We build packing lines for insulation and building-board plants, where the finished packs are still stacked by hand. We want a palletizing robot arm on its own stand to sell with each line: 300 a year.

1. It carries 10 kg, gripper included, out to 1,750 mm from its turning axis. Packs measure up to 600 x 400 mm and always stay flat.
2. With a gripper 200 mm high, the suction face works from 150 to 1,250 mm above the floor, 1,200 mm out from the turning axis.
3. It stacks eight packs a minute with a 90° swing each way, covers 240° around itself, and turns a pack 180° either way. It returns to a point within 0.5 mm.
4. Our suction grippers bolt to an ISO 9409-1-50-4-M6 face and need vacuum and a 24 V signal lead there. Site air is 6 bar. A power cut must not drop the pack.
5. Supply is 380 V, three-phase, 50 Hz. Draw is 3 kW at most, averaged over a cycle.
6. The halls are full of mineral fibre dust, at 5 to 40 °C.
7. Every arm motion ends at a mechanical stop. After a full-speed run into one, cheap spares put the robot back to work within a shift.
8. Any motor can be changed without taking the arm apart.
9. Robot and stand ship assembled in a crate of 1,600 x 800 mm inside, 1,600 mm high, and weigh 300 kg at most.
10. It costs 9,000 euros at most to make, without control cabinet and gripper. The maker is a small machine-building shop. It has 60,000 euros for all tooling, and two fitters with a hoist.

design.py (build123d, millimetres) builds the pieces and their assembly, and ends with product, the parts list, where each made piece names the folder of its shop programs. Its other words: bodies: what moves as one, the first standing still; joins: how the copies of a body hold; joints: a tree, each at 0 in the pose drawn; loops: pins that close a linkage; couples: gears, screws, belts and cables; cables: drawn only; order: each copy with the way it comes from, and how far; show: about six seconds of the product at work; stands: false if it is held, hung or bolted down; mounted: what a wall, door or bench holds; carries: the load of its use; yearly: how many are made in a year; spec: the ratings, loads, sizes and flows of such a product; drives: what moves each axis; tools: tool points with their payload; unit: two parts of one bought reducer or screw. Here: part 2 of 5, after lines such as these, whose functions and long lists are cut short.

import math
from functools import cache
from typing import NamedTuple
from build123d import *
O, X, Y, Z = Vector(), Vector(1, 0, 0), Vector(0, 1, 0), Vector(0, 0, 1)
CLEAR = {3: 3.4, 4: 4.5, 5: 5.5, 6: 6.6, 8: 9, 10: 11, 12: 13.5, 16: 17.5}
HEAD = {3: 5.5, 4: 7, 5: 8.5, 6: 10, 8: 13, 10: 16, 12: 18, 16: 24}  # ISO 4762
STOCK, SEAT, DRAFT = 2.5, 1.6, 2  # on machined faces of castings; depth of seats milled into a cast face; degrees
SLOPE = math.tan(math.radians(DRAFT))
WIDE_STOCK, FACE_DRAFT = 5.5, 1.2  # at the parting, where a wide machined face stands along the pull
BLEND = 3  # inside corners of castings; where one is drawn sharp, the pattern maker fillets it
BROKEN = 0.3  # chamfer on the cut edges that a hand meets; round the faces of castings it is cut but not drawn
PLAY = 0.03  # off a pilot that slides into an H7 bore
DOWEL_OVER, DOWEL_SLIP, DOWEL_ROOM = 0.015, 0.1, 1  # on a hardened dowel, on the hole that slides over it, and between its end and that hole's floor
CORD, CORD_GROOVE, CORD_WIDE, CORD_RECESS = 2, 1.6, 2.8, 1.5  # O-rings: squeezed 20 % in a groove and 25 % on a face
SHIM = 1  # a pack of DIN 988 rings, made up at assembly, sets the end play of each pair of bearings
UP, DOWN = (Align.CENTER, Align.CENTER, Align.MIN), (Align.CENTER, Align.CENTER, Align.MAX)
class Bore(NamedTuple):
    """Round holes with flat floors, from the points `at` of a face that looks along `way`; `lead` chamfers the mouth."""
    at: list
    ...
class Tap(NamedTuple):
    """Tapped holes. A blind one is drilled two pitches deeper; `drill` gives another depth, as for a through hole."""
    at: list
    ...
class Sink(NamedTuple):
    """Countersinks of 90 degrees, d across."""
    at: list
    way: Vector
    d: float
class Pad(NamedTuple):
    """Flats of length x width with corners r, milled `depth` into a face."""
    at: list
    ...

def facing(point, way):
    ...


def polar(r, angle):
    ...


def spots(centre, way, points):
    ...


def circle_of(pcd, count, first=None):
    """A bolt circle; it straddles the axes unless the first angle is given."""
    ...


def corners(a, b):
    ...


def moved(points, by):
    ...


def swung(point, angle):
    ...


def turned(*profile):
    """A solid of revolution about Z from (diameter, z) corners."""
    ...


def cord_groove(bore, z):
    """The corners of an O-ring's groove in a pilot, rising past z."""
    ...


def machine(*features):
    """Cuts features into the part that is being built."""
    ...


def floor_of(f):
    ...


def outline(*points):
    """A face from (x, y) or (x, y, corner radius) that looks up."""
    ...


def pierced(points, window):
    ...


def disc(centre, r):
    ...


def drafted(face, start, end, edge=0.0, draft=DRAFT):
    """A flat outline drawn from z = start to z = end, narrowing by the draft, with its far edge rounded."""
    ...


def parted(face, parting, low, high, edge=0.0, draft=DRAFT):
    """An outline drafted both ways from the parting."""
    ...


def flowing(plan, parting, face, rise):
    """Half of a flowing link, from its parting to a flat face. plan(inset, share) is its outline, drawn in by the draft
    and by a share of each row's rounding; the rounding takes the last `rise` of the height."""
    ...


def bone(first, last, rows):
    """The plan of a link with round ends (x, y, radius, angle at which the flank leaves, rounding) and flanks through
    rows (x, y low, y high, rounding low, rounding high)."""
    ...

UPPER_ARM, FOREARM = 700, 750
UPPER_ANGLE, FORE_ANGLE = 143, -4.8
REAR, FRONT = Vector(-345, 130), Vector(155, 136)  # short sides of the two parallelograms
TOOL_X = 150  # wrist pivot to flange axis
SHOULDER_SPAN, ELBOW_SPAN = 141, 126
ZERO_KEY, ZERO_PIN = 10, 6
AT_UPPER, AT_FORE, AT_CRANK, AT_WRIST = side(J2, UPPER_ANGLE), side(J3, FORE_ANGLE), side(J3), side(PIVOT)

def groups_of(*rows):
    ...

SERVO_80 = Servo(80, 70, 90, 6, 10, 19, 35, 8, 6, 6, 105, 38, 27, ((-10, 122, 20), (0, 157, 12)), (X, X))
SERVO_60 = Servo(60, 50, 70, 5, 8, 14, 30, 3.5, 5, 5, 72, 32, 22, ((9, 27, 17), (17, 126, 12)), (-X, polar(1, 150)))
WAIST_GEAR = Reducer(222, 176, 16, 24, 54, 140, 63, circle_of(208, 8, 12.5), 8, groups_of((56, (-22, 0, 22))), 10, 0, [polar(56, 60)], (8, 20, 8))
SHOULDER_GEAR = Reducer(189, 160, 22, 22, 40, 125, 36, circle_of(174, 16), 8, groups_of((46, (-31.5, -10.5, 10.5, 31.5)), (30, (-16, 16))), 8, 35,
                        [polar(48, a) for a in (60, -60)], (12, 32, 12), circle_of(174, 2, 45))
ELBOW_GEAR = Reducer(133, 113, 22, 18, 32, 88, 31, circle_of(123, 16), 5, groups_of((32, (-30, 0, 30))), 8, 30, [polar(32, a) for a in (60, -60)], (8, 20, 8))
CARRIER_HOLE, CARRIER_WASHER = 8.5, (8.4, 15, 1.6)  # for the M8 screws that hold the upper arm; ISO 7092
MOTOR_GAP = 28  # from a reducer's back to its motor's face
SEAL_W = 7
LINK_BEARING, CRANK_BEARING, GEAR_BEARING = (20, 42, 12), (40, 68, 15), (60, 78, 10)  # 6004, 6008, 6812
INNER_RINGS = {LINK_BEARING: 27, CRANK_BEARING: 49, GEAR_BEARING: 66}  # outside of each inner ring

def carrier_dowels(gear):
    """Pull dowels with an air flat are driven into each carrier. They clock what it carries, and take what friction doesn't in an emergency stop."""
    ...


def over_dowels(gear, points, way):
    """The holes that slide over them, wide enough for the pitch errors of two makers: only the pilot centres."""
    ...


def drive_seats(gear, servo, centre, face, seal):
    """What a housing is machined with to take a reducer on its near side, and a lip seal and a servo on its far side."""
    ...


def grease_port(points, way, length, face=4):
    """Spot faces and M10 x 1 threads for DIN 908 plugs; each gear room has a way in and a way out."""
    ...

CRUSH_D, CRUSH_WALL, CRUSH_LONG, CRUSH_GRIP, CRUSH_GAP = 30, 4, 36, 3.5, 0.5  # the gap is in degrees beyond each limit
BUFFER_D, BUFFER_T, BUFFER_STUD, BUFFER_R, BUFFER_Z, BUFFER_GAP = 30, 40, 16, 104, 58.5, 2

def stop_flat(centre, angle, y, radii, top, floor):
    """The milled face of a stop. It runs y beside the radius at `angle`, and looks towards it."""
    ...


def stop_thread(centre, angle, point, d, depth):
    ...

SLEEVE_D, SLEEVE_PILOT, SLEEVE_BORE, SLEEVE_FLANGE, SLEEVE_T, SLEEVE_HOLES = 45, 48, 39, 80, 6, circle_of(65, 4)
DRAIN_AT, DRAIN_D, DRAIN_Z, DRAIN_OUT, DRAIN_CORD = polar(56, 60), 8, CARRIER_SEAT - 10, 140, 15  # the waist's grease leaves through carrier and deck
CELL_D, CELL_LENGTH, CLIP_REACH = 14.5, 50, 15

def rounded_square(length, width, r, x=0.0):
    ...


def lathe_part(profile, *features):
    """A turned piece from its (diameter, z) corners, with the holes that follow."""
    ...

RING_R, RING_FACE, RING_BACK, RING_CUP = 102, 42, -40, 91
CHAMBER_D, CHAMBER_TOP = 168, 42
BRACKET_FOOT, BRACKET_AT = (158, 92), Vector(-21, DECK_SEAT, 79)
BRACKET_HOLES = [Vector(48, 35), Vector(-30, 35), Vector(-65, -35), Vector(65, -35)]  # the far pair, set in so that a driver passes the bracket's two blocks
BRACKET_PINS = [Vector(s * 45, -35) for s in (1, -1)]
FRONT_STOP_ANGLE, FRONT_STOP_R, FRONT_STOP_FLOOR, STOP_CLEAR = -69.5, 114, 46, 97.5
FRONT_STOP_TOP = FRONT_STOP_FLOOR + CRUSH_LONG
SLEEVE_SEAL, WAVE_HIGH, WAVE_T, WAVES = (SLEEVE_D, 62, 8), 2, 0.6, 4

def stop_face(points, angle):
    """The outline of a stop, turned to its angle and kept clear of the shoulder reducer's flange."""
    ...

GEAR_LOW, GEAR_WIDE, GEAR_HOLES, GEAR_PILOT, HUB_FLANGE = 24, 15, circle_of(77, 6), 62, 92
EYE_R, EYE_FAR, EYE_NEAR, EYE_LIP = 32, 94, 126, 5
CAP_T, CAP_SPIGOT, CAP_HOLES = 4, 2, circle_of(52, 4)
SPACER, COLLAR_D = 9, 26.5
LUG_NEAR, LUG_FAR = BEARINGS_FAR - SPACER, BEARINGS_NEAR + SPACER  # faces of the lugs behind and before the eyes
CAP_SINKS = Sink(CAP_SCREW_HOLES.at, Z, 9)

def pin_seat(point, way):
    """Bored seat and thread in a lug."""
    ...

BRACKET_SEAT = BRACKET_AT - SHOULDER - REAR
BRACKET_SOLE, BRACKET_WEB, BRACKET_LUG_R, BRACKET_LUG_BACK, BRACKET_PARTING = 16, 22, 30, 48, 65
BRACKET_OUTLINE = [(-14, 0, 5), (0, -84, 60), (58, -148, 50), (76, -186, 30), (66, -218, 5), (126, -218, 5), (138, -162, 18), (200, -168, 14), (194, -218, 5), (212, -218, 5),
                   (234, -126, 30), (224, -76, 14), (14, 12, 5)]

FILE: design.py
BRACKET_LUG_FACE = Bore([Z * (LUG_NEAR + STOCK)], Z, 2 * BRACKET_LUG_R + 2, STOCK)
# Pin seat, screws and dowels
BRACKET_PIN = pin_seat(Z * LUG_NEAR, Z)
BRACKET_SCREW_HOLES = Bore(spots(BRACKET_SEAT, Y, BRACKET_HOLES), -Y, CLEAR[8], BRACKET_SOLE + 4)
BRACKET_SPOT_FACES = Bore(moved(BRACKET_SCREW_HOLES.at, Y * (BRACKET_SOLE + 3)), Y, 16, 4)
BRACKET_DOWELS = Bore(spots(BRACKET_SEAT, Y, BRACKET_PINS), -Y, 6, BRACKET_SOLE + 4)
# A block on the far side carries a lifting thread, and one on the front corner the shoulder's rear buffer; the shoulder's zero hole is in the web
BLOCK_AT, BLOCK_WIDE, BLOCK_DEEP, BLOCK_FAR, BLOCK_NEAR, EYE_BOLT_Z = Vector(62, 10), 38, 38, 12, 77, 30
BRACKET_BLOCK_FACE = Pad([BLOCK_AT + Vector(0, 2 * STOCK, (BLOCK_FAR + BLOCK_NEAR) / 2)], Y, BLOCK_WIDE + 2, BLOCK_NEAR - BLOCK_FAR + 16, 7, 2 * STOCK)
BRACKET_EYE_THREAD = Tap([BLOCK_AT + Z * EYE_BOLT_Z], Y, 12, 24)
REAR_STOP_ANGLE, REAR_STOP_R, REAR_STOP_FLOOR, CAST_STOP = UPPER_ANGLE + CRUSH_GAP, 130, BLOCK_NEAR - CRUSH_LONG, CRUSH_D / 2 - STOCK - 2
REAR_STOP = [(112, CAST_STOP, 4), (148, CAST_STOP, 4), (154, 46, 5), (106, 46, 5)]
BRACKET_STOP_FLAT = stop_flat(-REAR, REAR_STOP_ANGLE, CRUSH_D / 2, (108, 162), BLOCK_NEAR, REAR_STOP_FLOOR)
BRACKET_BUFFER_THREAD = stop_thread(-REAR, REAR_STOP_ANGLE, (REAR_STOP_R, CRUSH_D / 2, BLOCK_NEAR - CRUSH_LONG / 2), 5, 11)
BRACKET_ZERO = Bore([Vector(208, -95, BRACKET_PARTING + BRACKET_WEB / 2)], Z, ZERO_PIN, BRACKET_WEB)


@cache
def bracket_casting():
    x, y, z = BRACKET_SEAT
    sole = outline(*[(x + s * BRACKET_FOOT[0] / 2, h, 4) for s, h in ((-1, y - STOCK - 2), (1, y - STOCK - 2), (1, y + BRACKET_SOLE + 2), (-1, y + BRACKET_SOLE + 2))])
    with BuildPart() as casting:
        add(parted(outline(*BRACKET_OUTLINE), BRACKET_PARTING, BRACKET_PARTING - BRACKET_WEB / 2, BRACKET_PARTING + BRACKET_WEB / 2, 3))
        add(parted(disc(O, BRACKET_LUG_R), BRACKET_PARTING, BRACKET_LUG_BACK, LUG_NEAR + STOCK, 2))
        fillet(casting.edges(Select.NEW), BLEND)
        add(parted(sole, BRACKET_PARTING, z - BRACKET_FOOT[1] / 2, z + BRACKET_FOOT[1] / 2, 1.5))
        fillet(casting.edges(Select.NEW), BLEND)
        add(parted(rounded_square(BLOCK_WIDE, BLOCK_DEEP, 5).moved(Pos(BLOCK_AT + Y * (STOCK + 1.5 - BLOCK_DEEP / 2))), BRACKET_PARTING, BLOCK_FAR, BLOCK_NEAR, 2))
        add(parted(outline(*REAR_STOP).rotate(Axis.Z, REAR_STOP_ANGLE).moved(Pos(-REAR)), BRACKET_PARTING, REAR_STOP_FLOOR - 5, BLOCK_NEAR, 1.5))
    return casting.part


def make_rod_bracket():
    with BuildPart() as bracket:
        add(bracket_casting())
        split(bisect_by=Plane.ZX.offset(BRACKET_SEAT.Y))
        machine(BRACKET_LUG_FACE, *BRACKET_PIN, BRACKET_SCREW_HOLES, BRACKET_SPOT_FACES, BRACKET_DOWELS, BRACKET_BLOCK_FACE, BRACKET_STOP_FLAT, BRACKET_BUFFER_THREAD, BRACKET_EYE_THREAD, BRACKET_ZERO)
    return bracket.part


# ---------------------------------------------------------------- Upper arm
ARM_BACK, ARM_PARTING, ARM_FACE, ARM_WALL = 79, 102, 138, 9
CARRIER_Z = RING_FACE + SHOULDER_GEAR.reach
ARM_HUB, ARM_HEAD = (0, 0, 89, 9, 7), (UPPER_ARM, 0, 70, 12, 7)
ARM_ROWS = [(125, -68, 81, 26, 11), (245, -49, 71, 36, 12), (400, -44, 63, 36, 12), (530, -51, 60, 30, 11), (620, -60, 62, 18, 9)]  # x, y low, y high, facet widths
ARM_ROOM = ((195, 9, 54, 8, 12), (568, 4, 44, 2, 10), [(300, -35, 57, 26, 8), (400, -34, 54, 26, 8), (490, -37, 52, 22, 8)])
DISH_FLOOR, DISH = 112, ((0, 0, 76, 8, 10), (78, 8, 52, -22, 10), [(45, -62, 69, 10, 10)])
WINDOW, COVER, COVER_T, COVER_HOLES = (64, 28), (104, 44), 3, [Vector(s * 42, 0) for s in (1, -1)]  # core holes and their covers
ARM_WINDOWS = [Vector(240, 10), Vector(520, 6)]
JOURNAL_SEAT, JOURNAL_D, JOURNAL_PILOT = ARM_FACE - 3, 96, 30
JOURNAL_HOLES = groups_of((41, (50, 70)))
CONDUIT_D, CONDUIT_BORE, CONDUIT_Y, CONDUIT_CLIP_X, CONDUIT_REACH = 25, 20, 13, 172, 21
SPLITTER_AT, SPLITTER_HOLES = Vector(500, 8, ARM_FACE - SEAT), [Vector(-18, s * 21) for s in (1, -1)]
HEAD_AT = X * UPPER_ARM
HEAD_TURN = -90  # of the elbow's carrier and the journal, which leaves a gap between the screws for the grease inlet
# The ramp on the hub reaches back to the shoulder's front buffer. A lug behind it meets the rear one
RAMP_ANGLE, RAMP_TOP = FRONT_STOP_ANGLE - UPPER_ANGLE + SHOULDER_SPAN + CRUSH_GAP, 111
RAMP = [(62, CAST_STOP, 6), (127, CAST_STOP, 6), (112, 52, 80), (80, 108, 6), (62, 100, 6)]
REAR_LUG, REAR_LUG_ROOT = [(111, -CAST_STOP, 4), (149, -CAST_STOP, 4), (146, -54, 8), (101, -54, 5)], ARM_BACK + 7
ARM_STOP_FLATS = [stop_flat(O, RAMP_ANGLE, CRUSH_D / 2, (100, 140), FRONT_STOP_FLOOR, FRONT_STOP_TOP + 3), stop_flat(O, 0, -CRUSH_D / 2, (108, 162), REAR_STOP_FLOOR, ARM_BACK - 1)]
# A pocket in the back of the lower edge gives the tie rod's eye room while the rear buffer is crushed
ARM_RELIEF = Bore([swung(REAR, -UPPER_ANGLE - 4) + Z * ARM_BACK], -Z, 2 * EYE_R + 6, EYE_NEAR + CAP_T + 2 - ARM_BACK)
# Two lugs reach back from the head to the elbow's buffers, one of them from an ear. Each is drawn along the radius through the buffer that meets it
DOG_ANGLES = (-40, 10)  # of the two buffers on the forearm
ELBOW_STOPS = [FORE_ANGLE - UPPER_ANGLE + a + e for a, e in zip(DOG_ANGLES, (-BUFFER_GAP, ELBOW_SPAN + BUFFER_GAP))]
ELBOW_LUG_FACE, ELBOW_LUG_END, EAR_TOP = BUFFER_T / 2 - (ARM_PARTING - BUFFER_Z) * SLOPE, 41, 120
ELBOW_LUG = [(84, ELBOW_LUG_FACE, 5), (124, ELBOW_LUG_FACE, 5), (120, 46, 12), (84, 50, 5)]
EAR = [(40, -16), (84, ELBOW_LUG_FACE, 10), *ELBOW_LUG[1:3], (30, 56)]


def on_head(points, z):
    return [HEAD_AT + swung(p, HEAD_TURN) + Z * z for p in points]


ELBOW_ZERO = Vector(-82, -10)  # from the elbow, along the upper arm
ARM_HUB_PILOT = Bore([Z * ARM_BACK], -Z, SHOULDER_GEAR.carrier, CARRIER_Z - ARM_BACK, 0.5)
ARM_HEAD_PILOT = Bore([HEAD_AT + Z * ARM_BACK], -Z, ELBOW_GEAR.carrier, CARRIER_Z - ARM_BACK, 0.5)
ARM_CORD_SEATS = Bore(floor_of(ARM_HUB_PILOT) + floor_of(ARM_HEAD_PILOT), -Z, 44, CORD_RECESS)  # round each carrier's bore
WASHER_SEAT, WASHER_T = CARRIER_WASHER[1] + 0.5, CARRIER_WASHER[2]
ARM_HUB_HEADS = Bore(spots(Z * DISH_FLOOR, Z, SHOULDER_GEAR.out_holes), Z, WASHER_SEAT, 8 + WASHER_T, BROKEN)
ARM_HUB_HOLES = Bore(ARM_HUB_HEADS.at, Z, CARRIER_HOLE, DISH_FLOOR - CARRIER_Z)
ARM_PLUG_FACE = Bore([Z * DISH_FLOOR], Z, 28, 2)
ARM_PLUG_THREAD = Tap(floor_of(ARM_PLUG_FACE), Z, 20, 18, DISH_FLOOR - CARRIER_Z - 1, 1.5)
# The head's holes under the crank, dowel and zero holes, and the threads of the fittings
ARM_JOURNAL_SEAT = Bore([HEAD_AT + Z * ARM_FACE], Z, JOURNAL_D + 2, ARM_FACE - JOURNAL_SEAT)
ARM_JOURNAL_CORD = ARM_CORD_SEATS._replace(at=floor_of(ARM_JOURNAL_SEAT), way=Z)
ARM_JOURNAL_PILOT = Bore(floor_of(ARM_JOURNAL_CORD), Z, JOURNAL_PILOT, JOURNAL_SEAT - CARRIER_Z - 2 * CORD_RECESS, 0.5)
ARM_HEAD_HEADS = Bore(on_head(ELBOW_GEAR.out_holes, JOURNAL_SEAT), Z, WASHER_SEAT, 16 + WASHER_T)
ARM_HEAD_HOLES = Bore(ARM_HEAD_HEADS.at, Z, CARRIER_HOLE, JOURNAL_SEAT - CARRIER_Z)
ARM_JOURNAL_THREADS = Tap(on_head(JOURNAL_HOLES, JOURNAL_SEAT), Z, 6, 14)
ARM_HUB_DOWELS, ARM_HEAD_DOWELS = over_dowels(SHOULDER_GEAR, moved(SHOULDER_GEAR.pins, Z * CARRIER_Z), -Z), over_dowels(ELBOW_GEAR, on_head(ELBOW_GEAR.pins, CARRIER_Z), -Z)
ARM_PORT = grease_port([HEAD_AT + Vector(0, 66, ARM_PARTING)], Y, 54, 6)  # the elbow's grease goes in before the reducer, and leaves behind it through the forearm
ARM_SHOULDER_ZERO = Bore([swung(REAR + floor_of(BRACKET_ZERO)[0], -UPPER_ANGLE) + Z * (ARM_BACK - BRACKET_PARTING + BRACKET_WEB / 2)], -Z, ZERO_PIN, 12)
ARM_ELBOW_ZERO = Bore([HEAD_AT + ELBOW_ZERO + Z * ARM_FACE], Z, ZERO_PIN, ARM_FACE - ARM_BACK)
ARM_CLIP_THREAD = Tap([Vector(CONDUIT_CLIP_X, CONDUIT_Y + CONDUIT_REACH, ARM_FACE)], Z, 6, ARM_WALL + 1, ARM_WALL + 1)
ARM_SPLITTER_SEAT = Pad([SPLITTER_AT + Z * SEAT], Z, 72, 58, 9, SEAT)
ARM_SPLITTER_THREADS = Tap(moved(SPLITTER_HOLES, SPLITTER_AT), Z, 5, ARM_WALL + 1, ARM_WALL + 1)


def cover_seats(windows, back, wall):
    seats = Pad(moved(windows, Z * back), -Z, COVER[0] + 2, COVER[1] + 2, COVER[1] / 2, SEAT)
    return seats, Tap([p + q for p in floor_of(seats) for q in COVER_HOLES], -Z, 4, wall, wall)


def core_prints(windows, start, end):
    """The stalks by which a core rests in the mould; they leave the core holes."""
    return [drafted(rounded_square(*WINDOW, WINDOW[1] / 2 - 1).moved(Pos(p)), start, end, 0, 1) for p in windows]


ARM_COVER_SEATS = cover_seats(ARM_WINDOWS, ARM_BACK, ARM_WALL)


@cache
def upper_arm_casting():
    plan, dish = bone(ARM_HUB, ARM_HEAD, ARM_ROWS), bone(*DISH)
    back = bone(ARM_HUB, ARM_HEAD, [(*r[:3], 8, 8) for r in ARM_ROWS])
    with BuildPart() as casting:
        add(flowing(plan, ARM_PARTING, ARM_FACE, 26) + flowing(back, ARM_PARTING, ARM_BACK, 10))
        add(drafted(outline(*RAMP).rotate(Axis.Z, RAMP_ANGLE), ARM_PARTING, RAMP_TOP, 3))
        add(drafted(outline(*RAMP).rotate(Axis.Z, RAMP_ANGLE), ARM_PARTING, ARM_BACK + 0.5))
        add(drafted(stop_face(RAMP, RAMP_ANGLE), ARM_PARTING, FRONT_STOP_FLOOR))
        add(drafted(outline(*REAR_LUG), REAR_LUG_ROOT, REAR_STOP_FLOOR, 2))
        inner, outer = (Location(HEAD_AT, (0, 0, angle)) for angle in ELBOW_STOPS)
        add([drafted(outline(*EAR).moved(outer), ARM_PARTING, end, edge) for end, edge in ((EAR_TOP, 3), (ARM_BACK + 0.5, 0))])
        add([drafted(lug, ARM_PARTING, ELBOW_LUG_END, 2) for lug in (outline(*ELBOW_LUG).moved(outer), outline(*[(x, -y, r) for x, y, r in ELBOW_LUG]).moved(inner))])
        add(flowing(dish, ARM_FACE + 2, DISH_FLOOR, 14), mode=Mode.SUBTRACT)
    return casting.part


@cache
def upper_arm_room():
    first, last, rows = ARM_ROOM
    back = bone((*first[:4], 5), (*last[:4], 5), [(*r[:3], 5, 5) for r in rows])
    with BuildPart() as room:
        add(flowing(bone(*ARM_ROOM), ARM_PARTING, ARM_FACE - ARM_WALL, 20) + flowing(back, ARM_PARTING, ARM_BACK + ARM_WALL, 7))
        add(parted(disc(ARM_RELIEF.at[0], ARM_RELIEF.d / 2 + ARM_WALL), ARM_PARTING, ARM_BACK, ARM_FACE, 0, -DRAFT), mode=Mode.SUBTRACT)
        add(core_prints(ARM_WINDOWS, ARM_BACK + ARM_WALL + 2, ARM_BACK - 30))
    return room.part


def make_upper_arm():
    with BuildPart() as arm:
        add(upper_arm_casting())
        add(upper_arm_room(), mode=Mode.SUBTRACT)
        machine(ARM_HUB_PILOT, ARM_HEAD_PILOT, ARM_CORD_SEATS, *ARM_COVER_SEATS, ARM_HUB_DOWELS, ARM_HEAD_DOWELS, ARM_SHOULDER_ZERO, ARM_ELBOW_ZERO, *ARM_STOP_FLATS, ARM_RELIEF)
        machine(ARM_HUB_HEADS, ARM_HUB_HOLES, ARM_PLUG_FACE, ARM_PLUG_THREAD, ARM_JOURNAL_SEAT, ARM_JOURNAL_CORD, ARM_JOURNAL_PILOT, ARM_HEAD_HEADS, ARM_HEAD_HOLES,
                ARM_JOURNAL_THREADS, ARM_CLIP_THREAD, ARM_SPLITTER_SEAT, ARM_SPLITTER_THREADS, *ARM_PORT)
    return arm.part


def make_cover():
    with BuildPart() as cover:
        with BuildSketch():
            SlotOverall(*COVER)
            with Locations(*COVER_HOLES):
                Circle(CLEAR[4] / 2, mode=Mode.SUBTRACT)
        extrude(amount=COVER_T)
    return cover.part


# ---------------------------------------------------------------- Bell crank and its journal
CRANK_BACK, CRANK_FACE, CRANK_LIP, CRANK_HUB_R, CRANK_BOSS_R = 148, 186, 5, 51, 26
CRANK_WEB, CRANK_BOSS_TOP = (157, 177), 183
CRANK_PARTING = sum(CRANK_WEB) / 2
CRANK_OUTLINE = [(-345, 152), (-120, 144, 600), (155, 160), (172, 112), (122, 106, 60), (62, 54, 60), (42, -20), (-36, -24), (-72, 76, 50), (-345, 108)]
CRANK_WINDOW = [(-78, 118, 5), (66, 120, 5), (14, 57, 14), (-34, 55, 14)]
CRANK_CAP_HOLES, CRANK_WASHER_HOLES = circle_of(85, 6), circle_of(22, 3, 0)
CRANK_BEARINGS = CRANK_BACK + CRANK_LIP
# Bearing and pin seats
CRANK_NEAR = Bore([Z * (CRANK_FACE + STOCK)], Z, 2 * CRANK_HUB_R + 2, STOCK)
CRANK_FAR = Bore([Z * (CRANK_BACK - STOCK)], -Z, 2 * CRANK_HUB_R + 2, STOCK)
CRANK_SEAT = Bore([Z * CRANK_FACE], Z, CRANK_BEARING[1], CRANK_FACE - CRANK_BEARINGS, 0.5)
CRANK_PASSAGE = Bore([Z * CRANK_FACE], Z, 60, CRANK_FACE - CRANK_BACK)
CRANK_CAP_THREADS = Tap(moved(CRANK_CAP_HOLES, Z * CRANK_FACE), Z, 5, 11)
CRANK_BOSS_FACES = Bore(moved([REAR, FRONT], Z * (LUG_FAR - STOCK)), -Z, 2 * CRANK_BOSS_R + 2, STOCK)
CRANK_PINS = [f._replace(at=f.at + g.at) for f, g in zip(pin_seat(REAR + Z * LUG_FAR, -Z), pin_seat(FRONT + Z * LUG_FAR, -Z))]
# Both conduits cross the crank's top edge along the elbow's axis, in a holder on a pad, so that their loops swing round and don't fold
BRANCH_D, HOLDER_HOLES = 21, [Vector(s * 8, 0) for s in (1, -1)]
BRANCH_AT, BRANCH_PAD = Vector(-60, 162, CRANK_PARTING), (60, 30)
CRANK_CLIP_FACE = Pad([BRANCH_AT + Y * (STOCK + 1)], Y, BRANCH_PAD[0] + 10, BRANCH_PAD[1] + 10, 11, STOCK + 1)
CRANK_CLIP_THREADS = Tap([BRANCH_AT - Z * p.X for p in HOLDER_HOLES], Y, 5, 10)
JOURNAL_T, JOURNAL_SHOULDER = 11, CRANK_BEARINGS - JOURNAL_SEAT
JOURNAL_END = JOURNAL_SHOULDER + 2 * CRANK_BEARING[2] - 0.5
JOURNAL_PROFILE = [(0, -6), (JOURNAL_PILOT - 2, -6), (JOURNAL_PILOT - PLAY, -5), (JOURNAL_PILOT - PLAY, 0), (JOURNAL_D - 1, 0), (JOURNAL_D, 0.5), (JOURNAL_D, JOURNAL_T - 0.5), (JOURNAL_D - 1, JOURNAL_T),
                   (48, JOURNAL_T), (48, JOURNAL_SHOULDER), (40, JOURNAL_SHOULDER), (40, JOURNAL_END - 1), (39, JOURNAL_END), (0, JOURNAL_END)]
JOURNAL_HEADS = Bore(moved(JOURNAL_HOLES, Z * JOURNAL_T), Z, 11, 6.5)
JOURNAL_SCREW_HOLES = Bore(JOURNAL_HEADS.at, Z, CLEAR[6], JOURNAL_T)
JOURNAL_THREADS = Tap(moved(CRANK_WASHER_HOLES, Z * JOURNAL_END), Z, 6, 13)
CRANK_WASHER_T, CRANK_CAP_T = 5, 7
CRANK_WASHER_PROFILE = [(0, 0), (48, 0), (48, CRANK_WASHER_T - 0.5), (47, CRANK_WASHER_T), (0, CRANK_WASHER_T)]
CRANK_WASHER_BORES = Bore(moved(CRANK_WASHER_HOLES, Z * CRANK_WASHER_T), Z, CLEAR[6], CRANK_WASHER_T)
CRANK_WASHER_SINKS = Sink(CRANK_WASHER_BORES.at, Z, 13.5)
CRANK_CAP_PROFILE = [(60, -CAP_SPIGOT), (67, -CAP_SPIGOT), (67.9, 0.5 - CAP_SPIGOT), (67.9, 0), (98, 0), (98, CRANK_CAP_T - 2), (94, CRANK_CAP_T), (0, CRANK_CAP_T), (0, 3.5), (60, 3.5)]
CRANK_CAP_BORES = Bore(moved(CRANK_CAP_HOLES, Z * CRANK_CAP_T), Z, CLEAR[5], CRANK_CAP_T)


@cache
def crank_casting():
    with BuildPart() as casting:
        add(parted(pierced(CRANK_OUTLINE, CRANK_WINDOW), CRANK_PARTING, *CRANK_WEB, 3))
        add(parted(disc(O, CRANK_HUB_R), CRANK_PARTING, CRANK_BACK - STOCK, CRANK_FACE + STOCK, 2))
        fillet(casting.edges(Select.NEW), BLEND)
        for pivot in (REAR, FRONT):
            add(parted(disc(pivot, CRANK_BOSS_R), CRANK_PARTING, LUG_FAR - STOCK, CRANK_BOSS_TOP, 2))
            fillet(casting.edges(Select.NEW), BLEND)
        wide, deep = BRANCH_PAD
        add(parted(rounded_square(wide, 26, 4).moved(Pos(BRANCH_AT.X, BRANCH_AT.Y + STOCK + 0.5 - 13)), CRANK_PARTING, CRANK_PARTING - deep / 2, CRANK_PARTING + deep / 2, 2))
        add(turned((0, CRANK_BACK - STOCK), (55, CRANK_BACK - STOCK), (53, CRANK_PARTING), (55, CRANK_FACE + STOCK), (0, CRANK_FACE + STOCK)), mode=Mode.SUBTRACT)
    return casting.part


def make_bell_crank():
    with BuildPart() as crank:
        add(crank_casting())
        machine(CRANK_NEAR, CRANK_FAR, CRANK_SEAT, CRANK_PASSAGE, CRANK_CAP_THREADS, CRANK_BOSS_FACES, *CRANK_PINS, CRANK_CLIP_FACE, CRANK_CLIP_THREADS)
    return crank.part


def make_crank_journal():
    return lathe_part(JOURNAL_PROFILE, JOURNAL_HEADS, JOURNAL_SCREW_HOLES, JOURNAL_THREADS)


def make_crank_washer():
    return lathe_part(CRANK_WASHER_PROFILE, CRANK_WASHER_BORES, CRANK_WASHER_SINKS)


def make_crank_cap():
    return lathe_part(CRANK_CAP_PROFILE, CRANK_CAP_BORES)


# ---------------------------------------------------------------- Forearm
FORE_HALF, FORE_WALL, FORE_FACE = 38, 7, CARRIER_Z - ELBOW_GEAR.reach
FORE_HEAD, FORE_NOSE = (0, 0, 77, 8, 6), (FOREARM, 0, 33, -1, 4)
FORE_ROWS = [(90, -66, 65, 6, 6), (170, -56, 54, 6, 6), (260, -49, 45, 6, 6), (340, -43, 38, 6, 6), (440, -37, 34, 6, 6), (560, -33, 32, 6, 6), (680, -32, 32, 5, 5)]
FORE_ROOM = ((140, -1, 51, 7, 5), (656, 0, 24.5, 0, 5), [(260, -42, 38, 5, 5), (340, -36, 31, 5, 5), (440, -30, 27, 5, 5), (560, -26, 25, 5, 5)])
FORE_WINDOWS = [Vector(170, 0), Vector(400, -2), Vector(625, 0)]
FORE_BOSS_R, FORE_CUP = 73, 58
NOSE_FACE = FORE_HALF - 2
VALVE_AT, VALVE_HOLES = Vector(372, 39, 8), [Vector(s * 20, 0) for s in (1, -1)]
EJECTOR_AT, EJECTOR_HOLES = Vector(576, 35, 12), [Vector(s * 30, 0) for s in (1, -1)]
HOLDER_AT = Vector(70, 73, 0)
LEADS_D, LEADS_AT, LEADS_ANGLE = 16, Vector(594, EJECTOR_AT.Y, -31), 40  # the clip from which the wrist's leads swing out
LEADS_SCREW = LEADS_AT + Vector(math.sin(math.radians(LEADS_ANGLE)), 0, math.cos(math.radians(LEADS_ANGLE))) * CLIP_REACH
# A dog on the near side, behind the upper arm, carries the elbow's two buffers
FORE_DOG_TOP, FORE_DOG_SIDES = ARM_BACK - 3, list(zip(DOG_ANGLES, (1, -1)))
FORE_DOG = [swung((r, s * (BUFFER_T / 2 - WIDE_STOCK)), a) for a, s in FORE_DOG_SIDES for r in (86, 130)[::s]]
FORE_DOG_FLATS = [stop_flat(O, a, s * BUFFER_T / 2, (86, 142), FORE_DOG_TOP, FORE_HALF + 1) for a, s in FORE_DOG_SIDES]
FORE_BUFFER_THREADS = [stop_thread(O, a, (BUFFER_R, s * BUFFER_T / 2, BUFFER_Z), 8, BUFFER_STUD + 2) for a, s in FORE_DOG_SIDES]
# Seats for the elbow drive and the wrist's bearings, pads and cable slots
ELBOW_SEATS = drive_seats(ELBOW_GEAR, SERVO_80, O, FORE_FACE, 47)
ELBOW_MOTOR_Z = ELBOW_SEATS["motor"].at[0].Z
FORE_BOSS_FACE = Bore([Z * (FORE_FACE + STOCK)], Z, 2 * FORE_BOSS_R + 2, STOCK)
FORE_MOTOR_SEAT = Bore([Z * (ELBOW_MOTOR_Z - 14)], -Z, 2 * FORE_CUP - 4, 14)
NOSE_FACES = [Bore([Vector(FOREARM, 0, s * FORE_HALF)], Z * s, 2 * EYE_R + 4, FORE_HALF - NOSE_FACE) for s in (1, -1)]
NOSE_BORE = Bore([Vector(FOREARM, 0, NOSE_FACE)], Z, LINK_BEARING[1], 2 * NOSE_FACE, 0.5)
NOSE_MOUTH = Bore([Vector(FOREARM, 0, -NOSE_FACE)], -Z, LINK_BEARING[1], 1, 0.5)
NOSE_THREADS = [Tap(spots(Vector(FOREARM, 0, s * NOSE_FACE), Z * s, CAP_HOLES), Z * s, 4, 10) for s in (1, -1)]
FORE_COVER_SEATS = cover_seats(FORE_WINDOWS, -FORE_HALF, FORE_WALL)
FORE_PADS = [(VALVE_AT, 60), (EJECTOR_AT, 84), (HOLDER_AT, 36)]  # middle and length of the raised pads on top
FORE_PAD_FACES = [Pad([Vector(p.X, p.Y + 4, 0)], Y, length + 24, 76, 11, 4) for p, length in FORE_PADS]
FORE_VALVE_THREADS = Tap(spots(VALVE_AT, Y, VALVE_HOLES) + spots(EJECTOR_AT, Y, EJECTOR_HOLES), Y, 4, 14, 14)
FORE_HOLDER_THREADS = Tap(spots(HOLDER_AT, Y, HOLDER_HOLES), Y, 5, 10)
CABLE_SLOT = (72, 26, 12.5)  # passes the wrist's plugs before its grommet is in
FORE_CABLE_SLOTS = [Pad([Vector(x, y, -13)], Y, *CABLE_SLOT, 18) for x, y in ((275, 47.5), (492, 34))]
FORE_DRAIN = Tap([Vector(0, -48, ELBOW_MOTOR_Z)], -Z, 10, 10, MOTOR_GAP, 1)
FORE_CLIP_THREAD = Tap([LEADS_SCREW], Y, 5, 14, 14)
FORE_ZERO = Bore([swung(ELBOW_ZERO, UPPER_ANGLE - FORE_ANGLE) + Z * FORE_HALF], Z, ZERO_PIN, 12)


@cache
def forearm_casting():
    plan = bone(FORE_HEAD, FORE_NOSE, FORE_ROWS)
    with BuildPart() as casting:
        add(flowing(plan, 0, FORE_HALF, 8) + flowing(plan, 0, -FORE_HALF, 8))
        add(drafted(disc(O, FORE_BOSS_R), 20, FORE_FACE + STOCK, 2))
        fillet(casting.edges(Select.NEW), BLEND)
        add(drafted(outline(*[(p.X, p.Y, 6) for p in FORE_DOG]), 0, FORE_DOG_TOP, 2))
        for p, length in FORE_PADS:
            add(parted(rounded_square(length, 14, 4).moved(Pos(p.X, p.Y + STOCK - 7)), 0, -28, 28, 2))
        add(drafted(disc(O, ELBOW_GEAR.spigot / 2 - STOCK), FORE_FACE + STOCK, FORE_FACE - ELBOW_GEAR.depth + 1, 4), mode=Mode.SUBTRACT)
        add(drafted(disc(O, FORE_CUP), -FORE_HALF - 1, ELBOW_MOTOR_Z - STOCK, 4), mode=Mode.SUBTRACT)
        add(turned((0, -FORE_HALF - 1), (36, -FORE_HALF - 1), (33, 0), (36, FORE_HALF + 1), (0, FORE_HALF + 1)).moved(Pos(FOREARM, 0)), mode=Mode.SUBTRACT)
    return casting.part


@cache
def forearm_room():
    plan = bone(*FORE_ROOM)
    with BuildPart() as room:
        add(flowing(plan, 0, FORE_HALF - FORE_WALL, 6) + flowing(plan, 0, FORE_WALL - FORE_HALF, 6))
        add(drafted(disc(polar(BUFFER_R, sum(DOG_ANGLES) / 2), 46), FORE_HALF, FORE_HALF - 18, 6), mode=Mode.SUBTRACT)  # a thick wall under the dog
        add(core_prints(FORE_WINDOWS, FORE_WALL + 2 - FORE_HALF, -FORE_HALF - 30))
    return room.part


def make_forearm():
    with BuildPart() as arm:
        add(forearm_casting())
        add(forearm_room(), mode=Mode.SUBTRACT)
        machine(FORE_BOSS_FACE, FORE_MOTOR_SEAT, *ELBOW_SEATS.values(), *NOSE_FACES, NOSE_BORE, NOSE_MOUTH, *NOSE_THREADS, *FORE_COVER_SEATS)
        machine(*FORE_PAD_FACES, FORE_VALVE_THREADS, FORE_HOLDER_THREADS, *FORE_CABLE_SLOTS, FORE_DRAIN, FORE_CLIP_THREAD, *FORE_DOG_FLATS, *FORE_BUFFER_THREADS, FORE_ZERO)
    return arm.part


NOSE_BEARINGS = NOSE_FACE - CAP_SPIGOT - SHIM - LINK_BEARING[2]  # their inner faces

NOSE_SPACER_PROFILE = [(36, 0), (41, 0), (41.8, 0.4), (41.8, 2 * NOSE_BEARINGS - 0.4), (41, 2 * NOSE_BEARINGS), (36, 2 * NOSE_BEARINGS)]


def make_nose_spacer():
    return lathe_part(NOSE_SPACER_PROFILE)


# The front parallelogram would fold flat with the forearm 41 degrees above or 139 below the horizon. A proximity switch in the wrist sees the lobe of a cam
# on the nose's far cap between these angles only, and beyond them it drops the drives and the brakes
FORE_LIMITS, CAM_T, CAM_BORE, CAM_R, CAM_LOBE = (-107, 24), 4, 29, 32, 36
CAM_HOLES = Bore(moved(CAP_HOLES, Z * CAM_T), Z, CLEAR[4], CAM_T)
CAM_SINKS = CAP_SINKS._replace(at=CAM_HOLES.at)


def make_limit_cam():
    low, high = FORE_LIMITS
    with BuildPart() as cam:
        with BuildSketch():
            Circle(CAM_LOBE)
            Polygon(O, *[polar(2 * CAM_LOBE, a) for a in (low, (low + high) / 2, high)], align=None, mode=Mode.INTERSECT)
            Circle(CAM_R)
            Circle(CAM_BORE / 2, mode=Mode.SUBTRACT)
        extrude(amount=CAM_T)
        machine(CAM_HOLES, CAM_SINKS)
    return cam.part


# ---------------------------------------------------------------- Wrist frame, drawn about its pivot
CHEEK_IN, CHEEK_OUT, WRIST_UNDER, WRIST_FLOOR, WRIST_LUG_R = 47, 59, -62, -30, 27
PIVOT_BOSS_R = 34
CHEEK = [(-8, -30, 5), (40, -34, 100), (84, -47, 6), (90, WRIST_UNDER - STOCK - 2, 5), (202, WRIST_UNDER - STOCK - 2, 12), (220, 62, 200), (168, 156, 8), (124, 152, 8), (108, 110, 120), (44, 44, 120), (-8, 24, 5)]
CHEEK_WINDOWS = [[(46, 20, 5), (100, -6, 60), (144, -10, 5), (144, 100, 5), (126, 100, 6)], [(180, -10, 3), (204, 14, 30), (208, 56, 40), (180, 104, 3)]]
BETWEEN_CHEEKS = [(-84, -80, 8), (88, -80, 8), (88, WRIST_FLOOR, 6), (246, WRIST_FLOOR, 8), (246, 192, 8), (-84, 192, 8)]
TRUNNION_D, TRUNNION_T, TRUNNION_PILOT, TRUNNION_SEAT, TRUNNION_HOLES = 60, 5, 30, CHEEK_OUT - 1, circle_of(47, 6)
HOUSING_D, HOUSING_FLANGE, HOUSING_T, HOUSING_HOLES = 92, 122, 17, circle_of(108, 4)
TOOL_AT = Vector(TOOL_X, WRIST_UNDER, 0)
WRIST_TRUNNION_SEATS = [Bore([Z * s * (CHEEK_OUT + 1)], Z * s, 2 * PIVOT_BOSS_R, CHEEK_OUT + 1 - TRUNNION_SEAT) for s in (1, -1)]
WRIST_TRUNNION_BORE = Bore([Z * TRUNNION_SEAT], Z, TRUNNION_PILOT, 2 * TRUNNION_SEAT, 0.5)
WRIST_TRUNNION_MOUTH = Bore([Z * -TRUNNION_SEAT], -Z, TRUNNION_PILOT, 1, 0.5)
WRIST_TRUNNION_THREADS = [Tap(spots(Z * s * TRUNNION_SEAT, Z * s, TRUNNION_HOLES), Z * s, 4, TRUNNION_SEAT - CHEEK_IN, TRUNNION_SEAT - CHEEK_IN) for s in (1, -1)]
WRIST_LUG_FACE = Bore([FRONT + Z * (LUG_NEAR + STOCK)], Z, 2 * WRIST_LUG_R + 2, STOCK)
# Pin seat and the flange drive's bore
WRIST_PIN = pin_seat(FRONT + Z * LUG_NEAR, Z)
WRIST_BORE = Bore([TOOL_AT], -Y, HOUSING_D, WRIST_FLOOR - WRIST_UNDER + 3, 1)
WRIST_HOUSING_THREADS = Tap(spots(TOOL_AT, -Y, HOUSING_HOLES), -Y, 6, 17)
# The limit switch inside the far cheek, and that cheek's clips for the leads, the vacuum union and the gripper's socket
SWITCH_AT, SWITCH_SIZE, SWITCH_LONG, SWITCH_HOLES = Vector(CAM_LOBE + 1, 0, -CHEEK_IN), 8, 40, [X * 10, X * 30]
WRIST_SWITCH_HOLES = Bore(moved(SWITCH_HOLES, SWITCH_AT + Z * (CHEEK_IN - CHEEK_OUT)), -Z, CLEAR[3], CHEEK_OUT - CHEEK_IN)
WRIST_SWITCH_SINKS = Sink(WRIST_SWITCH_HOLES.at, -Z, 6.8)
CHEEK_CLIP, UNION_AT, PORT_AT, PORT_PLUG_D, PORT_REACH = Vector(48, -2, -CHEEK_OUT), Vector(112, -50, -CHEEK_OUT), Vector(144, -50, -CHEEK_OUT), 10, 12
WRIST_CLIP_THREAD = Tap([CHEEK_CLIP - Y * CLIP_REACH], -Z, 5, CHEEK_OUT - CHEEK_IN, CHEEK_OUT - CHEEK_IN)
WRIST_PORT_THREADS = Tap([UNION_AT - X * CLIP_REACH, PORT_AT - X * PORT_REACH], -Z, 5, 10)


@cache
def wrist_casting():
    """The outer body; the core takes out what lies between the cheeks."""
    grown = outline(*CHEEK)
    with BuildPart() as casting:
        add([drafted(grown, 0, s * CHEEK_OUT, 2, 1.5) for s in (1, -1)])
        for s in (1, -1):
            add([drafted(outline(*window), s * (CHEEK_OUT + 1), s * (CHEEK_IN - 1)) for window in CHEEK_WINDOWS], mode=Mode.SUBTRACT)
        add(parted(disc(O, PIVOT_BOSS_R), 0, -CHEEK_OUT - 1, CHEEK_OUT + 1, 1.5))
        add(parted(disc(FRONT, WRIST_LUG_R + 3), 0, -CHEEK_OUT - 0.5, LUG_NEAR + STOCK, 2))
        fillet(casting.edges(Select.NEW).filter_by_position(Axis.Z, 1, LUG_NEAR), BLEND)
    return casting.part


@cache
def wrist_room():
    with BuildPart() as room:
        add(parted(outline(*BETWEEN_CHEEKS), 0, -CHEEK_IN, CHEEK_IN, 2.5))
    return room.part


def make_wrist_frame():
    with BuildPart() as frame:
        add(wrist_casting())
        add(wrist_room(), mode=Mode.SUBTRACT)
        split(bisect_by=Plane.ZX.offset(WRIST_UNDER))
        machine(*WRIST_TRUNNION_SEATS, WRIST_TRUNNION_BORE, WRIST_TRUNNION_MOUTH, *WRIST_TRUNNION_THREADS, WRIST_LUG_FACE, *WRIST_PIN, WRIST_BORE, WRIST_HOUSING_THREADS)
        machine(WRIST_SWITCH_HOLES, WRIST_SWITCH_SINKS, WRIST_CLIP_THREAD, WRIST_PORT_THREADS)
    return frame.part


TRUNNION_SHOULDER = NOSE_BEARINGS + LINK_BEARING[2] + SHIM - TRUNNION_SEAT  # shims on the inner rings take up what the cheeks and the spacer leave
TRUNNION_END = NOSE_BEARINGS - 1 - TRUNNION_SEAT
TRUNNION_PROFILE = [(0, TRUNNION_END), (19, TRUNNION_END), (20, TRUNNION_END + 1), (20, TRUNNION_SHOULDER), (COLLAR_D, TRUNNION_SHOULDER), (COLLAR_D, -11), (TRUNNION_PILOT - 2, -11),
                    (TRUNNION_PILOT - PLAY, -10), (TRUNNION_PILOT - PLAY, 0), (TRUNNION_D, 0), (TRUNNION_D, TRUNNION_T - 1), (TRUNNION_D - 2, TRUNNION_T), (0, TRUNNION_T)]
TRUNNION_BORES = Bore(moved(TRUNNION_HOLES, Z * TRUNNION_T), Z, CLEAR[4], TRUNNION_T)
TRUNNION_SINKS = Sink(TRUNNION_BORES.at, Z, 9)


def make_wrist_trunnion():
    return lathe_part(TRUNNION_PROFILE, TRUNNION_BORES, TRUNNION_SINKS)


# ---------------------------------------------------------------- Flange drive, with heights from the frame's underside
AT_TOOL = AT_WRIST * facing(TOOL_AT, Y).location
SPLINE_D, SPLINE_T, SPLINE_HOLES, CUP_DROP, CUP_HOLES, CUP_BORE, CUP_FLOOR = 70, 7.5, circle_of(62, 12), 21.3, circle_of(24, 8), 16, 4.3  # strain wave set, size 20
ROLLER_BORE, ROLLER_D, ROLLER_T, ROLLER_INNER, ROLLER_OUTER = 35, 95, 15, circle_of(45, 8), circle_of(83, 8)
SPLINE_SEAT, HOUSING_TOP, ADAPTER_T, ADAPTER_HOLES = 17, 34, 13, circle_of(80, 4, 0)
ROLLER_TOP = 2 - HOUSING_T
ROLLER_UNDER = ROLLER_TOP - ROLLER_T
FLANGE_T, TOOL_T = 14, 10
WRIST_SEAL, WRIST_SEAL_Z = (ROLLER_BORE, 52, SEAL_W), ROLLER_TOP + 2.5  # runs on the flange's hub, between the gear room and the roller bearing
FLANGE_ZERO = Vector(-54, 0)
GRIP_T, CUP_BOSS, CUP_RING_T = 0.15, 32, 2  # friction shim under the flexspline's boss, and washer ring over it
HOUSING_PROFILE = [(ROLLER_D + 1, -HOUSING_T), (HOUSING_FLANGE - 2, -HOUSING_T), (HOUSING_FLANGE, 1 - HOUSING_T), (HOUSING_FLANGE, -BROKEN), (HOUSING_FLANGE - 2 * BROKEN, 0), (HOUSING_D - PLAY, 0),
                   (HOUSING_D - PLAY, HOUSING_TOP - 1), (HOUSING_D - 2, HOUSING_TOP), (SPLINE_D + 1, HOUSING_TOP), (SPLINE_D, HOUSING_TOP - 0.5), (SPLINE_D, SPLINE_SEAT), (54, SPLINE_SEAT), (54, WRIST_SEAL_Z + SEAL_W + 2),
                   (WRIST_SEAL[1], WRIST_SEAL_Z + SEAL_W), (WRIST_SEAL[1], WRIST_SEAL_Z), (44, WRIST_SEAL_Z), (44, ROLLER_TOP + 1), (70, ROLLER_TOP + 1), (70, ROLLER_TOP), (ROLLER_D, ROLLER_TOP), (ROLLER_D, 0.5 - HOUSING_T)]
HOUSING_BORES = Bore(moved(HOUSING_HOLES, Z * -HOUSING_T), -Z, CLEAR[6], HOUSING_T)
HOUSING_ZERO = Bore([FLANGE_ZERO - Z * HOUSING_T], -Z, ZERO_PIN, 10)
HOUSING_ROLLER_THREADS = Tap(moved(ROLLER_OUTER, Z * ROLLER_TOP), -Z, 4, 11)
HOUSING_SPLINE_THREADS = Tap(moved(SPLINE_HOLES, Z * SPLINE_SEAT), Z, 3, 10)
HOUSING_ADAPTER_THREADS = Tap(moved(ADAPTER_HOLES, Z * HOUSING_TOP), Z, 4, 10)
ADAPTER_PROFILE = [(SERVO_60.spigot, -4), (SPLINE_D - 1, -4), (SPLINE_D - PLAY, -3.5), (SPLINE_D - PLAY, 0), (HOUSING_D - 1, 0), (HOUSING_D - 1, ADAPTER_T - 0.5), (HOUSING_D - 2, ADAPTER_T),
                   (SERVO_60.spigot + 1, ADAPTER_T), (SERVO_60.spigot, ADAPTER_T - 0.5)]
ADAPTER_BORES = Bore(moved(ADAPTER_HOLES, Z * ADAPTER_T), Z, CLEAR[4], ADAPTER_T)
ADAPTER_THREADS = Tap(moved(circle_of(SERVO_60.pcd, 4), Z * ADAPTER_T), Z, 5, 9.5, 10.8)
FLANGE_HUB = SPLINE_SEAT - CUP_DROP - GRIP_T - ROLLER_UNDER
FLANGE_D, FLANGE_RECESS, FLANGE_HOLES, FLANGE_PIN = 63, 31.5, circle_of(50, 4), Vector(25, 0)  # ISO 9409-1-50-4-M6
FLANGE_PROFILE = [(0, 6 - FLANGE_T), (FLANGE_RECESS, 6 - FLANGE_T), (FLANGE_RECESS, 0.5 - FLANGE_T), (FLANGE_RECESS + 1, -FLANGE_T), (FLANGE_D - 1, -FLANGE_T), (FLANGE_D, 0.5 - FLANGE_T), (FLANGE_D, 0),
                  (ROLLER_BORE - PLAY, 0), (ROLLER_BORE - PLAY, FLANGE_HUB - 1), (ROLLER_BORE - 2, FLANGE_HUB), (CUP_BORE - PLAY, FLANGE_HUB), (CUP_BORE - PLAY, FLANGE_HUB + 2.5),
                  (CUP_BORE - 1, FLANGE_HUB + 3), (0, FLANGE_HUB + 3)]
FLANGE_HEADS = Bore(moved(ROLLER_INNER, Z * -FLANGE_T), -Z, 7.5, 6)
FLANGE_BORES = Bore(FLANGE_HEADS.at, -Z, CLEAR[4], FLANGE_T)
FLANGE_THREADS = Tap(moved(FLANGE_HOLES, Z * -FLANGE_T), -Z, 6, FLANGE_T, FLANGE_T)
FLANGE_DOWEL = Bore([FLANGE_PIN - Z * FLANGE_T], -Z, 6, 8)
FLANGE_CUP_THREADS = Tap(moved(CUP_HOLES, Z * FLANGE_HUB), Z, 3, 7)
TOOL_PLATE, TOOL_HOLES = (184, 110), corners(160, 86) + corners(100, 86)
TOOL_DOWEL, TOOL_ZERO = Bore([FLANGE_PIN], -Z, 6, TOOL_T), Bore([FLANGE_ZERO], -Z, ZERO_PIN, TOOL_T)
TOOL_THREADS = Tap(TOOL_HOLES, -Z, 8, TOOL_T, TOOL_T)
TOOL_BORES, TOOL_SINKS = Bore(FLANGE_HOLES, -Z, CLEAR[6], TOOL_T), Sink(FLANGE_HOLES, -Z, 13.5)


def make_wrist_housing():
    return lathe_part(HOUSING_PROFILE, HOUSING_BORES, HOUSING_ZERO, HOUSING_ROLLER_THREADS, HOUSING_SPLINE_THREADS, HOUSING_ADAPTER_THREADS)


def make_motor_adapter():
    return lathe_part(ADAPTER_PROFILE, ADAPTER_BORES, ADAPTER_THREADS)


def make_tool_flange():
    return lathe_part(FLANGE_PROFILE, FLANGE_HEADS, FLANGE_BORES, FLANGE_THREADS, FLANGE_DOWEL, FLANGE_CUP_THREADS)


def make_cup_ring(thickness=CUP_RING_T):
    with BuildPart() as ring:
        with BuildSketch():
            Circle(CUP_BOSS / 2)
            Circle(CUP_BORE / 2 + 0.1, mode=Mode.SUBTRACT)
            with Locations(*CUP_HOLES):
                Circle(CLEAR[3] / 2, mode=Mode.SUBTRACT)
        extrude(amount=thickness)
    return ring.part


def make_tool_plate():
    with BuildPart() as plate:
        with BuildSketch():
            RectangleRounded(*TOOL_PLATE, 8)
            Circle(FLANGE_RECESS / 2, mode=Mode.SUBTRACT)
        extrude(amount=TOOL_T)
        machine(TOOL_DOWEL, TOOL_ZERO, TOOL_THREADS, TOOL_BORES, TOOL_SINKS)
    return plate.part


# ---------------------------------------------------------------- Bought units, to catalogue sizes
@cache
def make_screw(standard, d, length):
    head = {"ISO4762": [(HEAD[d], 0), (HEAD[d], 0.9 * d), (HEAD[d] - 0.2 * d, d)], "ISO7380": [(1.9 * d, 0), (1.9 * d, 0.1 * d), (1.5 * d, 0.36 * d), (0.85 * d, 0.55 * d)], "ISO10642": [(2.24 * d, 0)],
            "ISO4026": [(0.82 * d, 0)]}[standard]
    neck, top, across = d * {"ISO10642": -0.62, "ISO4026": -0.09}.get(standard, 0), head[-1][1], d * {"ISO4762": 0.8, "ISO4026": 0.5}.get(standard, 0.62)
    with BuildPart() as screw:
        add(turned((0, -length), (0.82 * d, -length), (d, 0.09 * d - length), (d, neck), *head, (0, top)))
        with BuildSketch(Plane.XY.offset(top)):
            RegularPolygon(across / 2, 6, major_radius=False)
        extrude(amount=-0.42 * d, mode=Mode.SUBTRACT)
    return screw.part


def make_ring(bore, outside, width):
    return lathe_part([(bore, 0), (outside, 0), (outside, width), (bore, width)])


def make_dowel(d, length):
    return lathe_part([(0, 0), (0.8 * d, 0), (d, 0.1 * d), (d, length - 0.1 * d), (0.8 * d, length), (0, length)])


def make_hard_dowel(d, length):
    """Ground m6, for a drive fit in an H7 hole."""
    return make_dowel(d + DOWEL_OVER, length)


PULL_THREAD = {8: 5, 12: 6}


def make_pull_dowel(gear):
    """ISO 8735, with its air flat and the thread by which it is drawn."""
    d, length, _ = gear.dowel
    with BuildPart() as dowel:
        add(make_hard_dowel(d, length))
        split(bisect_by=Plane.YZ.offset(0.2 - d / 2))
        machine(Bore([Z * length], Z, PULL_THREAD[d], d))
    return dowel.part


def make_elbow_buffer():
    return lathe_part([(0, -BUFFER_STUD), (7, -BUFFER_STUD), (8, 0.5 - BUFFER_STUD), (8, 0), (BUFFER_D, 0), (BUFFER_D, BUFFER_T - 1.5), (BUFFER_D - 3, BUFFER_T), (0, BUFFER_T)])


SWITCH_THREADS = Tap(SWITCH_HOLES, -Z, 3, SWITCH_SIZE, SWITCH_SIZE)


def make_limit_switch():
    with BuildPart() as switch:
        Box(SWITCH_LONG, SWITCH_SIZE, SWITCH_SIZE, align=(Align.MIN, Align.CENTER, Align.MIN))
        machine(SWITCH_THREADS)
    return switch.part


SLIT = 0.4


def slit(ring):
    """Cut through on one side, so that it opens and goes round lines that have their plugs on."""
    size = ring.bounding_box().size
    with BuildPart() as opened:
        add(ring)
        Box(size.X, SLIT, 2 * size.Z, align=(Align.MIN, Align.CENTER, Align.CENTER), mode=Mode.SUBTRACT)
    return opened.part


def make_bush(bore, outside, length, flange, thickness):
    """A bush or a grommet; z = 0 is the underside of its flange."""
    return lathe_part([(bore, -length), (outside - 1, -length), (outside, 0.5 - length), (outside, 0), (flange, 0), (flange, thickness), (bore + thickness, thickness), (bore, thickness / 2)])


RING_EDGE = 0.6


def ball_row(size, play):
    d, width = INNER_RINGS[size] + 2 * play, size[2]
    return [(d, 0.3 * width - play), (d + 6, 0.3 * width - play), (d + 6, 0.7 * width + play), (d, 0.7 * width + play)] * (size in (GEAR_BEARING, LINK_BEARING))


def make_inner_ring(size):
    (bore, _, width), outside = size, INNER_RINGS[size]
    return lathe_part([(bore + 2 * RING_EDGE, 0), (outside, 0), *ball_row(size, 0), (outside, width), (bore + 2 * RING_EDGE, width), (bore, width - RING_EDGE), (bore, RING_EDGE)])


def make_outer_ring(size):
    bore, (_, outside, width) = INNER_RINGS[size] + 0.1, size
    return lathe_part([(bore, 0.3), (outside - 7, 0.3), (outside - 7, 0), (outside - 2 * RING_EDGE, 0), (outside, RING_EDGE), (outside, width - RING_EDGE), (outside - 2 * RING_EDGE, width),
                       (outside - 7, width), (outside - 7, width - 0.3), (bore, width - 0.3), *ball_row(size, 0.05)[::-1]])


def make_lip_seal(d, outside, width):
    h = outside - d
    return lathe_part([(d + 0.4 * width, 0), (outside - 0.8, 0), (outside, 0.1 * width), (outside, 0.9 * width), (outside - 0.8, width), (d + 0.74 * h, width), (d + 0.72 * h, 0.28 * width),
                       (d + 0.6 * width, 0.28 * width), (d + 0.7 * width, 0.88 * width), (d + 0.46 * width, 0.95 * width), (d, 0.72 * width), (d + 0.4 * width, 0.28 * width)])


CORD_AT = 5  # of the groove in each reducer's spigot


def make_o_ring(outside):
    """Named by its bore, which is two cords less than the wall that it lies against."""
    with BuildPart() as ring:
        Torus((outside - CORD) / 2, CORD / 2)
    return ring.part


def make_groove_ring(bore):
    """An O-ring that is stretched onto the root of its groove."""
    return make_o_ring(bore - 2 * CORD_GROOVE + 2 * CORD)


def make_wave_spring():
    """Its waves are drawn 0.3 higher than their gap."""
    swing = (WAVE_HIGH + 0.3 - WAVE_T) / 2
    rims = [Edge.make_spline([polar(d / 2, a) + Z * (swing * (1 + math.cos(math.radians(WAVES * a))) - 0.15) for a in range(0, 360, 10)], periodic=True) for d in (GEAR_BEARING[1] - 7, GEAR_BEARING[1] - 0.4)]
    with BuildPart() as spring:
        extrude(Face.make_surface_from_curves(*rims), amount=WAVE_T, dir=Z)
    return spring.part


def make_reducer_case(g):
    """Pin ring with its flange; z = 0 is its seat, the output is towards +z. The step inside is the cycloid discs' track."""
    nose, track = g.reach - 6, g.carrier + 14
    return lathe_part([(g.carrier + 0.1, -g.depth), (g.spigot - 2, -g.depth), (g.spigot - PLAY, 1 - g.depth), *cord_groove(g.spigot, -CORD_AT),
                       (g.spigot - PLAY, 0), (g.od, 0), (g.od, g.flange - 1), (g.od - 2, g.flange), (g.spigot - 1, g.flange), (g.spigot - 1, nose), (g.carrier + 0.1, nose),
                       (g.carrier + 0.1, 18.05), (track + 0.1, 18.05), (track + 0.1, -4.05), (g.carrier + 0.1, -4.05)], Bore(g.case_holes, -Z, CLEAR[g.case_screw], g.flange),
                      Tap(g.jacks, -Z, g.case_screw, g.flange, g.flange))


def carrier_threads(g):
    return Tap(moved(g.out_holes, Z * g.reach), Z, g.out_screw, 2 * g.out_screw)


def make_reducer_carrier(g):
    d = g.carrier - PLAY
    bore = [(g.bore, g.reach)] if g.sleeve else [(SLEEVE_PILOT + 1.5, g.reach), (SLEEVE_PILOT, g.reach - 2), (SLEEVE_PILOT, 20.1), (g.bore, 20.1)]
    drain = Bore([] if g.sleeve else [Vector(DRAIN_AT.X, -DRAIN_AT.Y, g.reach)], Z, DRAIN_D, g.reach + g.depth)
    return lathe_part([(g.bore, -g.depth), (d, -g.depth), (d, -4), (g.carrier + 14, -4), (g.carrier + 14, 18), (d, 18), (d, g.reach - 0.5), (d - 1, g.reach), *bore], carrier_threads(g), carrier_dowels(g), drain)


INPUT_LONG = {SHOULDER_GEAR.od: 80, ELBOW_GEAR.od: 70}


def make_input_gear(g, s):
    """Supplied with the reducer, bored and keyed for its servo; z = 0 is the servo's face."""
    end = INPUT_LONG[g.od]
    with BuildPart() as gear:
        add(turned((s.shaft, s.collar), (g.sleeve, s.collar), (g.sleeve, s.reach + 4), (18, s.reach + 8), (18, end - 14), (22, end - 14), (22, end), (CLEAR[6], end), (CLEAR[6], s.reach + 0.5), (s.shaft, s.reach + 0.5)))
        with Locations((0, 0, s.collar)):
            Box(s.shaft / 2 + 2.8, s.key, s.reach - s.collar, align=(Align.MIN, Align.CENTER, Align.MIN), mode=Mode.SUBTRACT)
    return gear.part


CENTRE_THREADS = Tap(moved(GEAR_HOLES, Z * GEAR_LOW), Z, 5, 7, 7)


def make_centre_shaft():
    seat, tight = CHAMBER_TOP + 2, GEAR_BEARING[0] + 0.02  # m5
    return lathe_part([(SLEEVE_D + 2, -20), (WAIST_GEAR.bore - 0.1, -20), (WAIST_GEAR.bore - 0.1, GEAR_LOW - 7), (HUB_FLANGE, GEAR_LOW - 7), (HUB_FLANGE, GEAR_LOW), (GEAR_PILOT - PLAY, GEAR_LOW), (GEAR_PILOT - PLAY, seat),
                       (tight, seat), (tight, seat + 9.5), (GEAR_BEARING[0] - 1, seat + 10), (SLEEVE_D + 2, seat + 10)], CENTRE_THREADS)


SOCKET_HIGH, SOCKET_NOSE, PLUG_LONG = 22, {20: 20, 17: 17, 12: 14}, {20: 46, 17: 38, 12: 28}  # by their thread


def socket(s, k):
    """The corner of a servo's angled socket, and the way that it stands off the body."""
    across, behind, _ = s.sockets[k]
    if behind == s.stator + s.brake + s.encoder:
        return Vector(across, 0, -behind - SOCKET_HIGH), -Z
    return Vector(across, s.frame / 2 + SOCKET_HIGH, -behind), Y


def socket_end(s, k):
    return socket(s, k)[0] + s.outlets[k] * SOCKET_NOSE[s.sockets[k][2]]


def servo_section(s, z, length, size, fluted=True):
    """One section of a servo's body; flutes or round corners let a key reach its screws."""
    with BuildPart() as section:
        with BuildSketch(Plane.XY.offset(z)):
            RectangleRounded(size, size, (0.12 if fluted else 0.36) * size)
            if fluted:
                with Locations(*[p * 1.12 for p in circle_of(s.pcd, 4)]):
                    Circle(0.06 * s.pcd + HEAD[s.screw] / 2 + 1, mode=Mode.SUBTRACT)
        extrude(amount=-length)
        if not fluted:
            chamfer(section.faces().sort_by(Axis.Z)[0].edges(), 0.025 * s.frame)
        for k, (_, behind, thread) in enumerate(s.sockets):
            if -z < behind <= length - z:
                corner, way = socket(s, k)
                with Locations(facing(corner + way * (thread / 2 + 1), way).location):
                    Cylinder(thread / 2 + 1, SOCKET_HIGH + (thread + s.frame - size) / 2 + 6, align=DOWN)
                with Locations(facing(corner, s.outlets[k]).location):
                    Cylinder(thread / 2, SOCKET_NOSE[thread], align=UP)
    return section.part
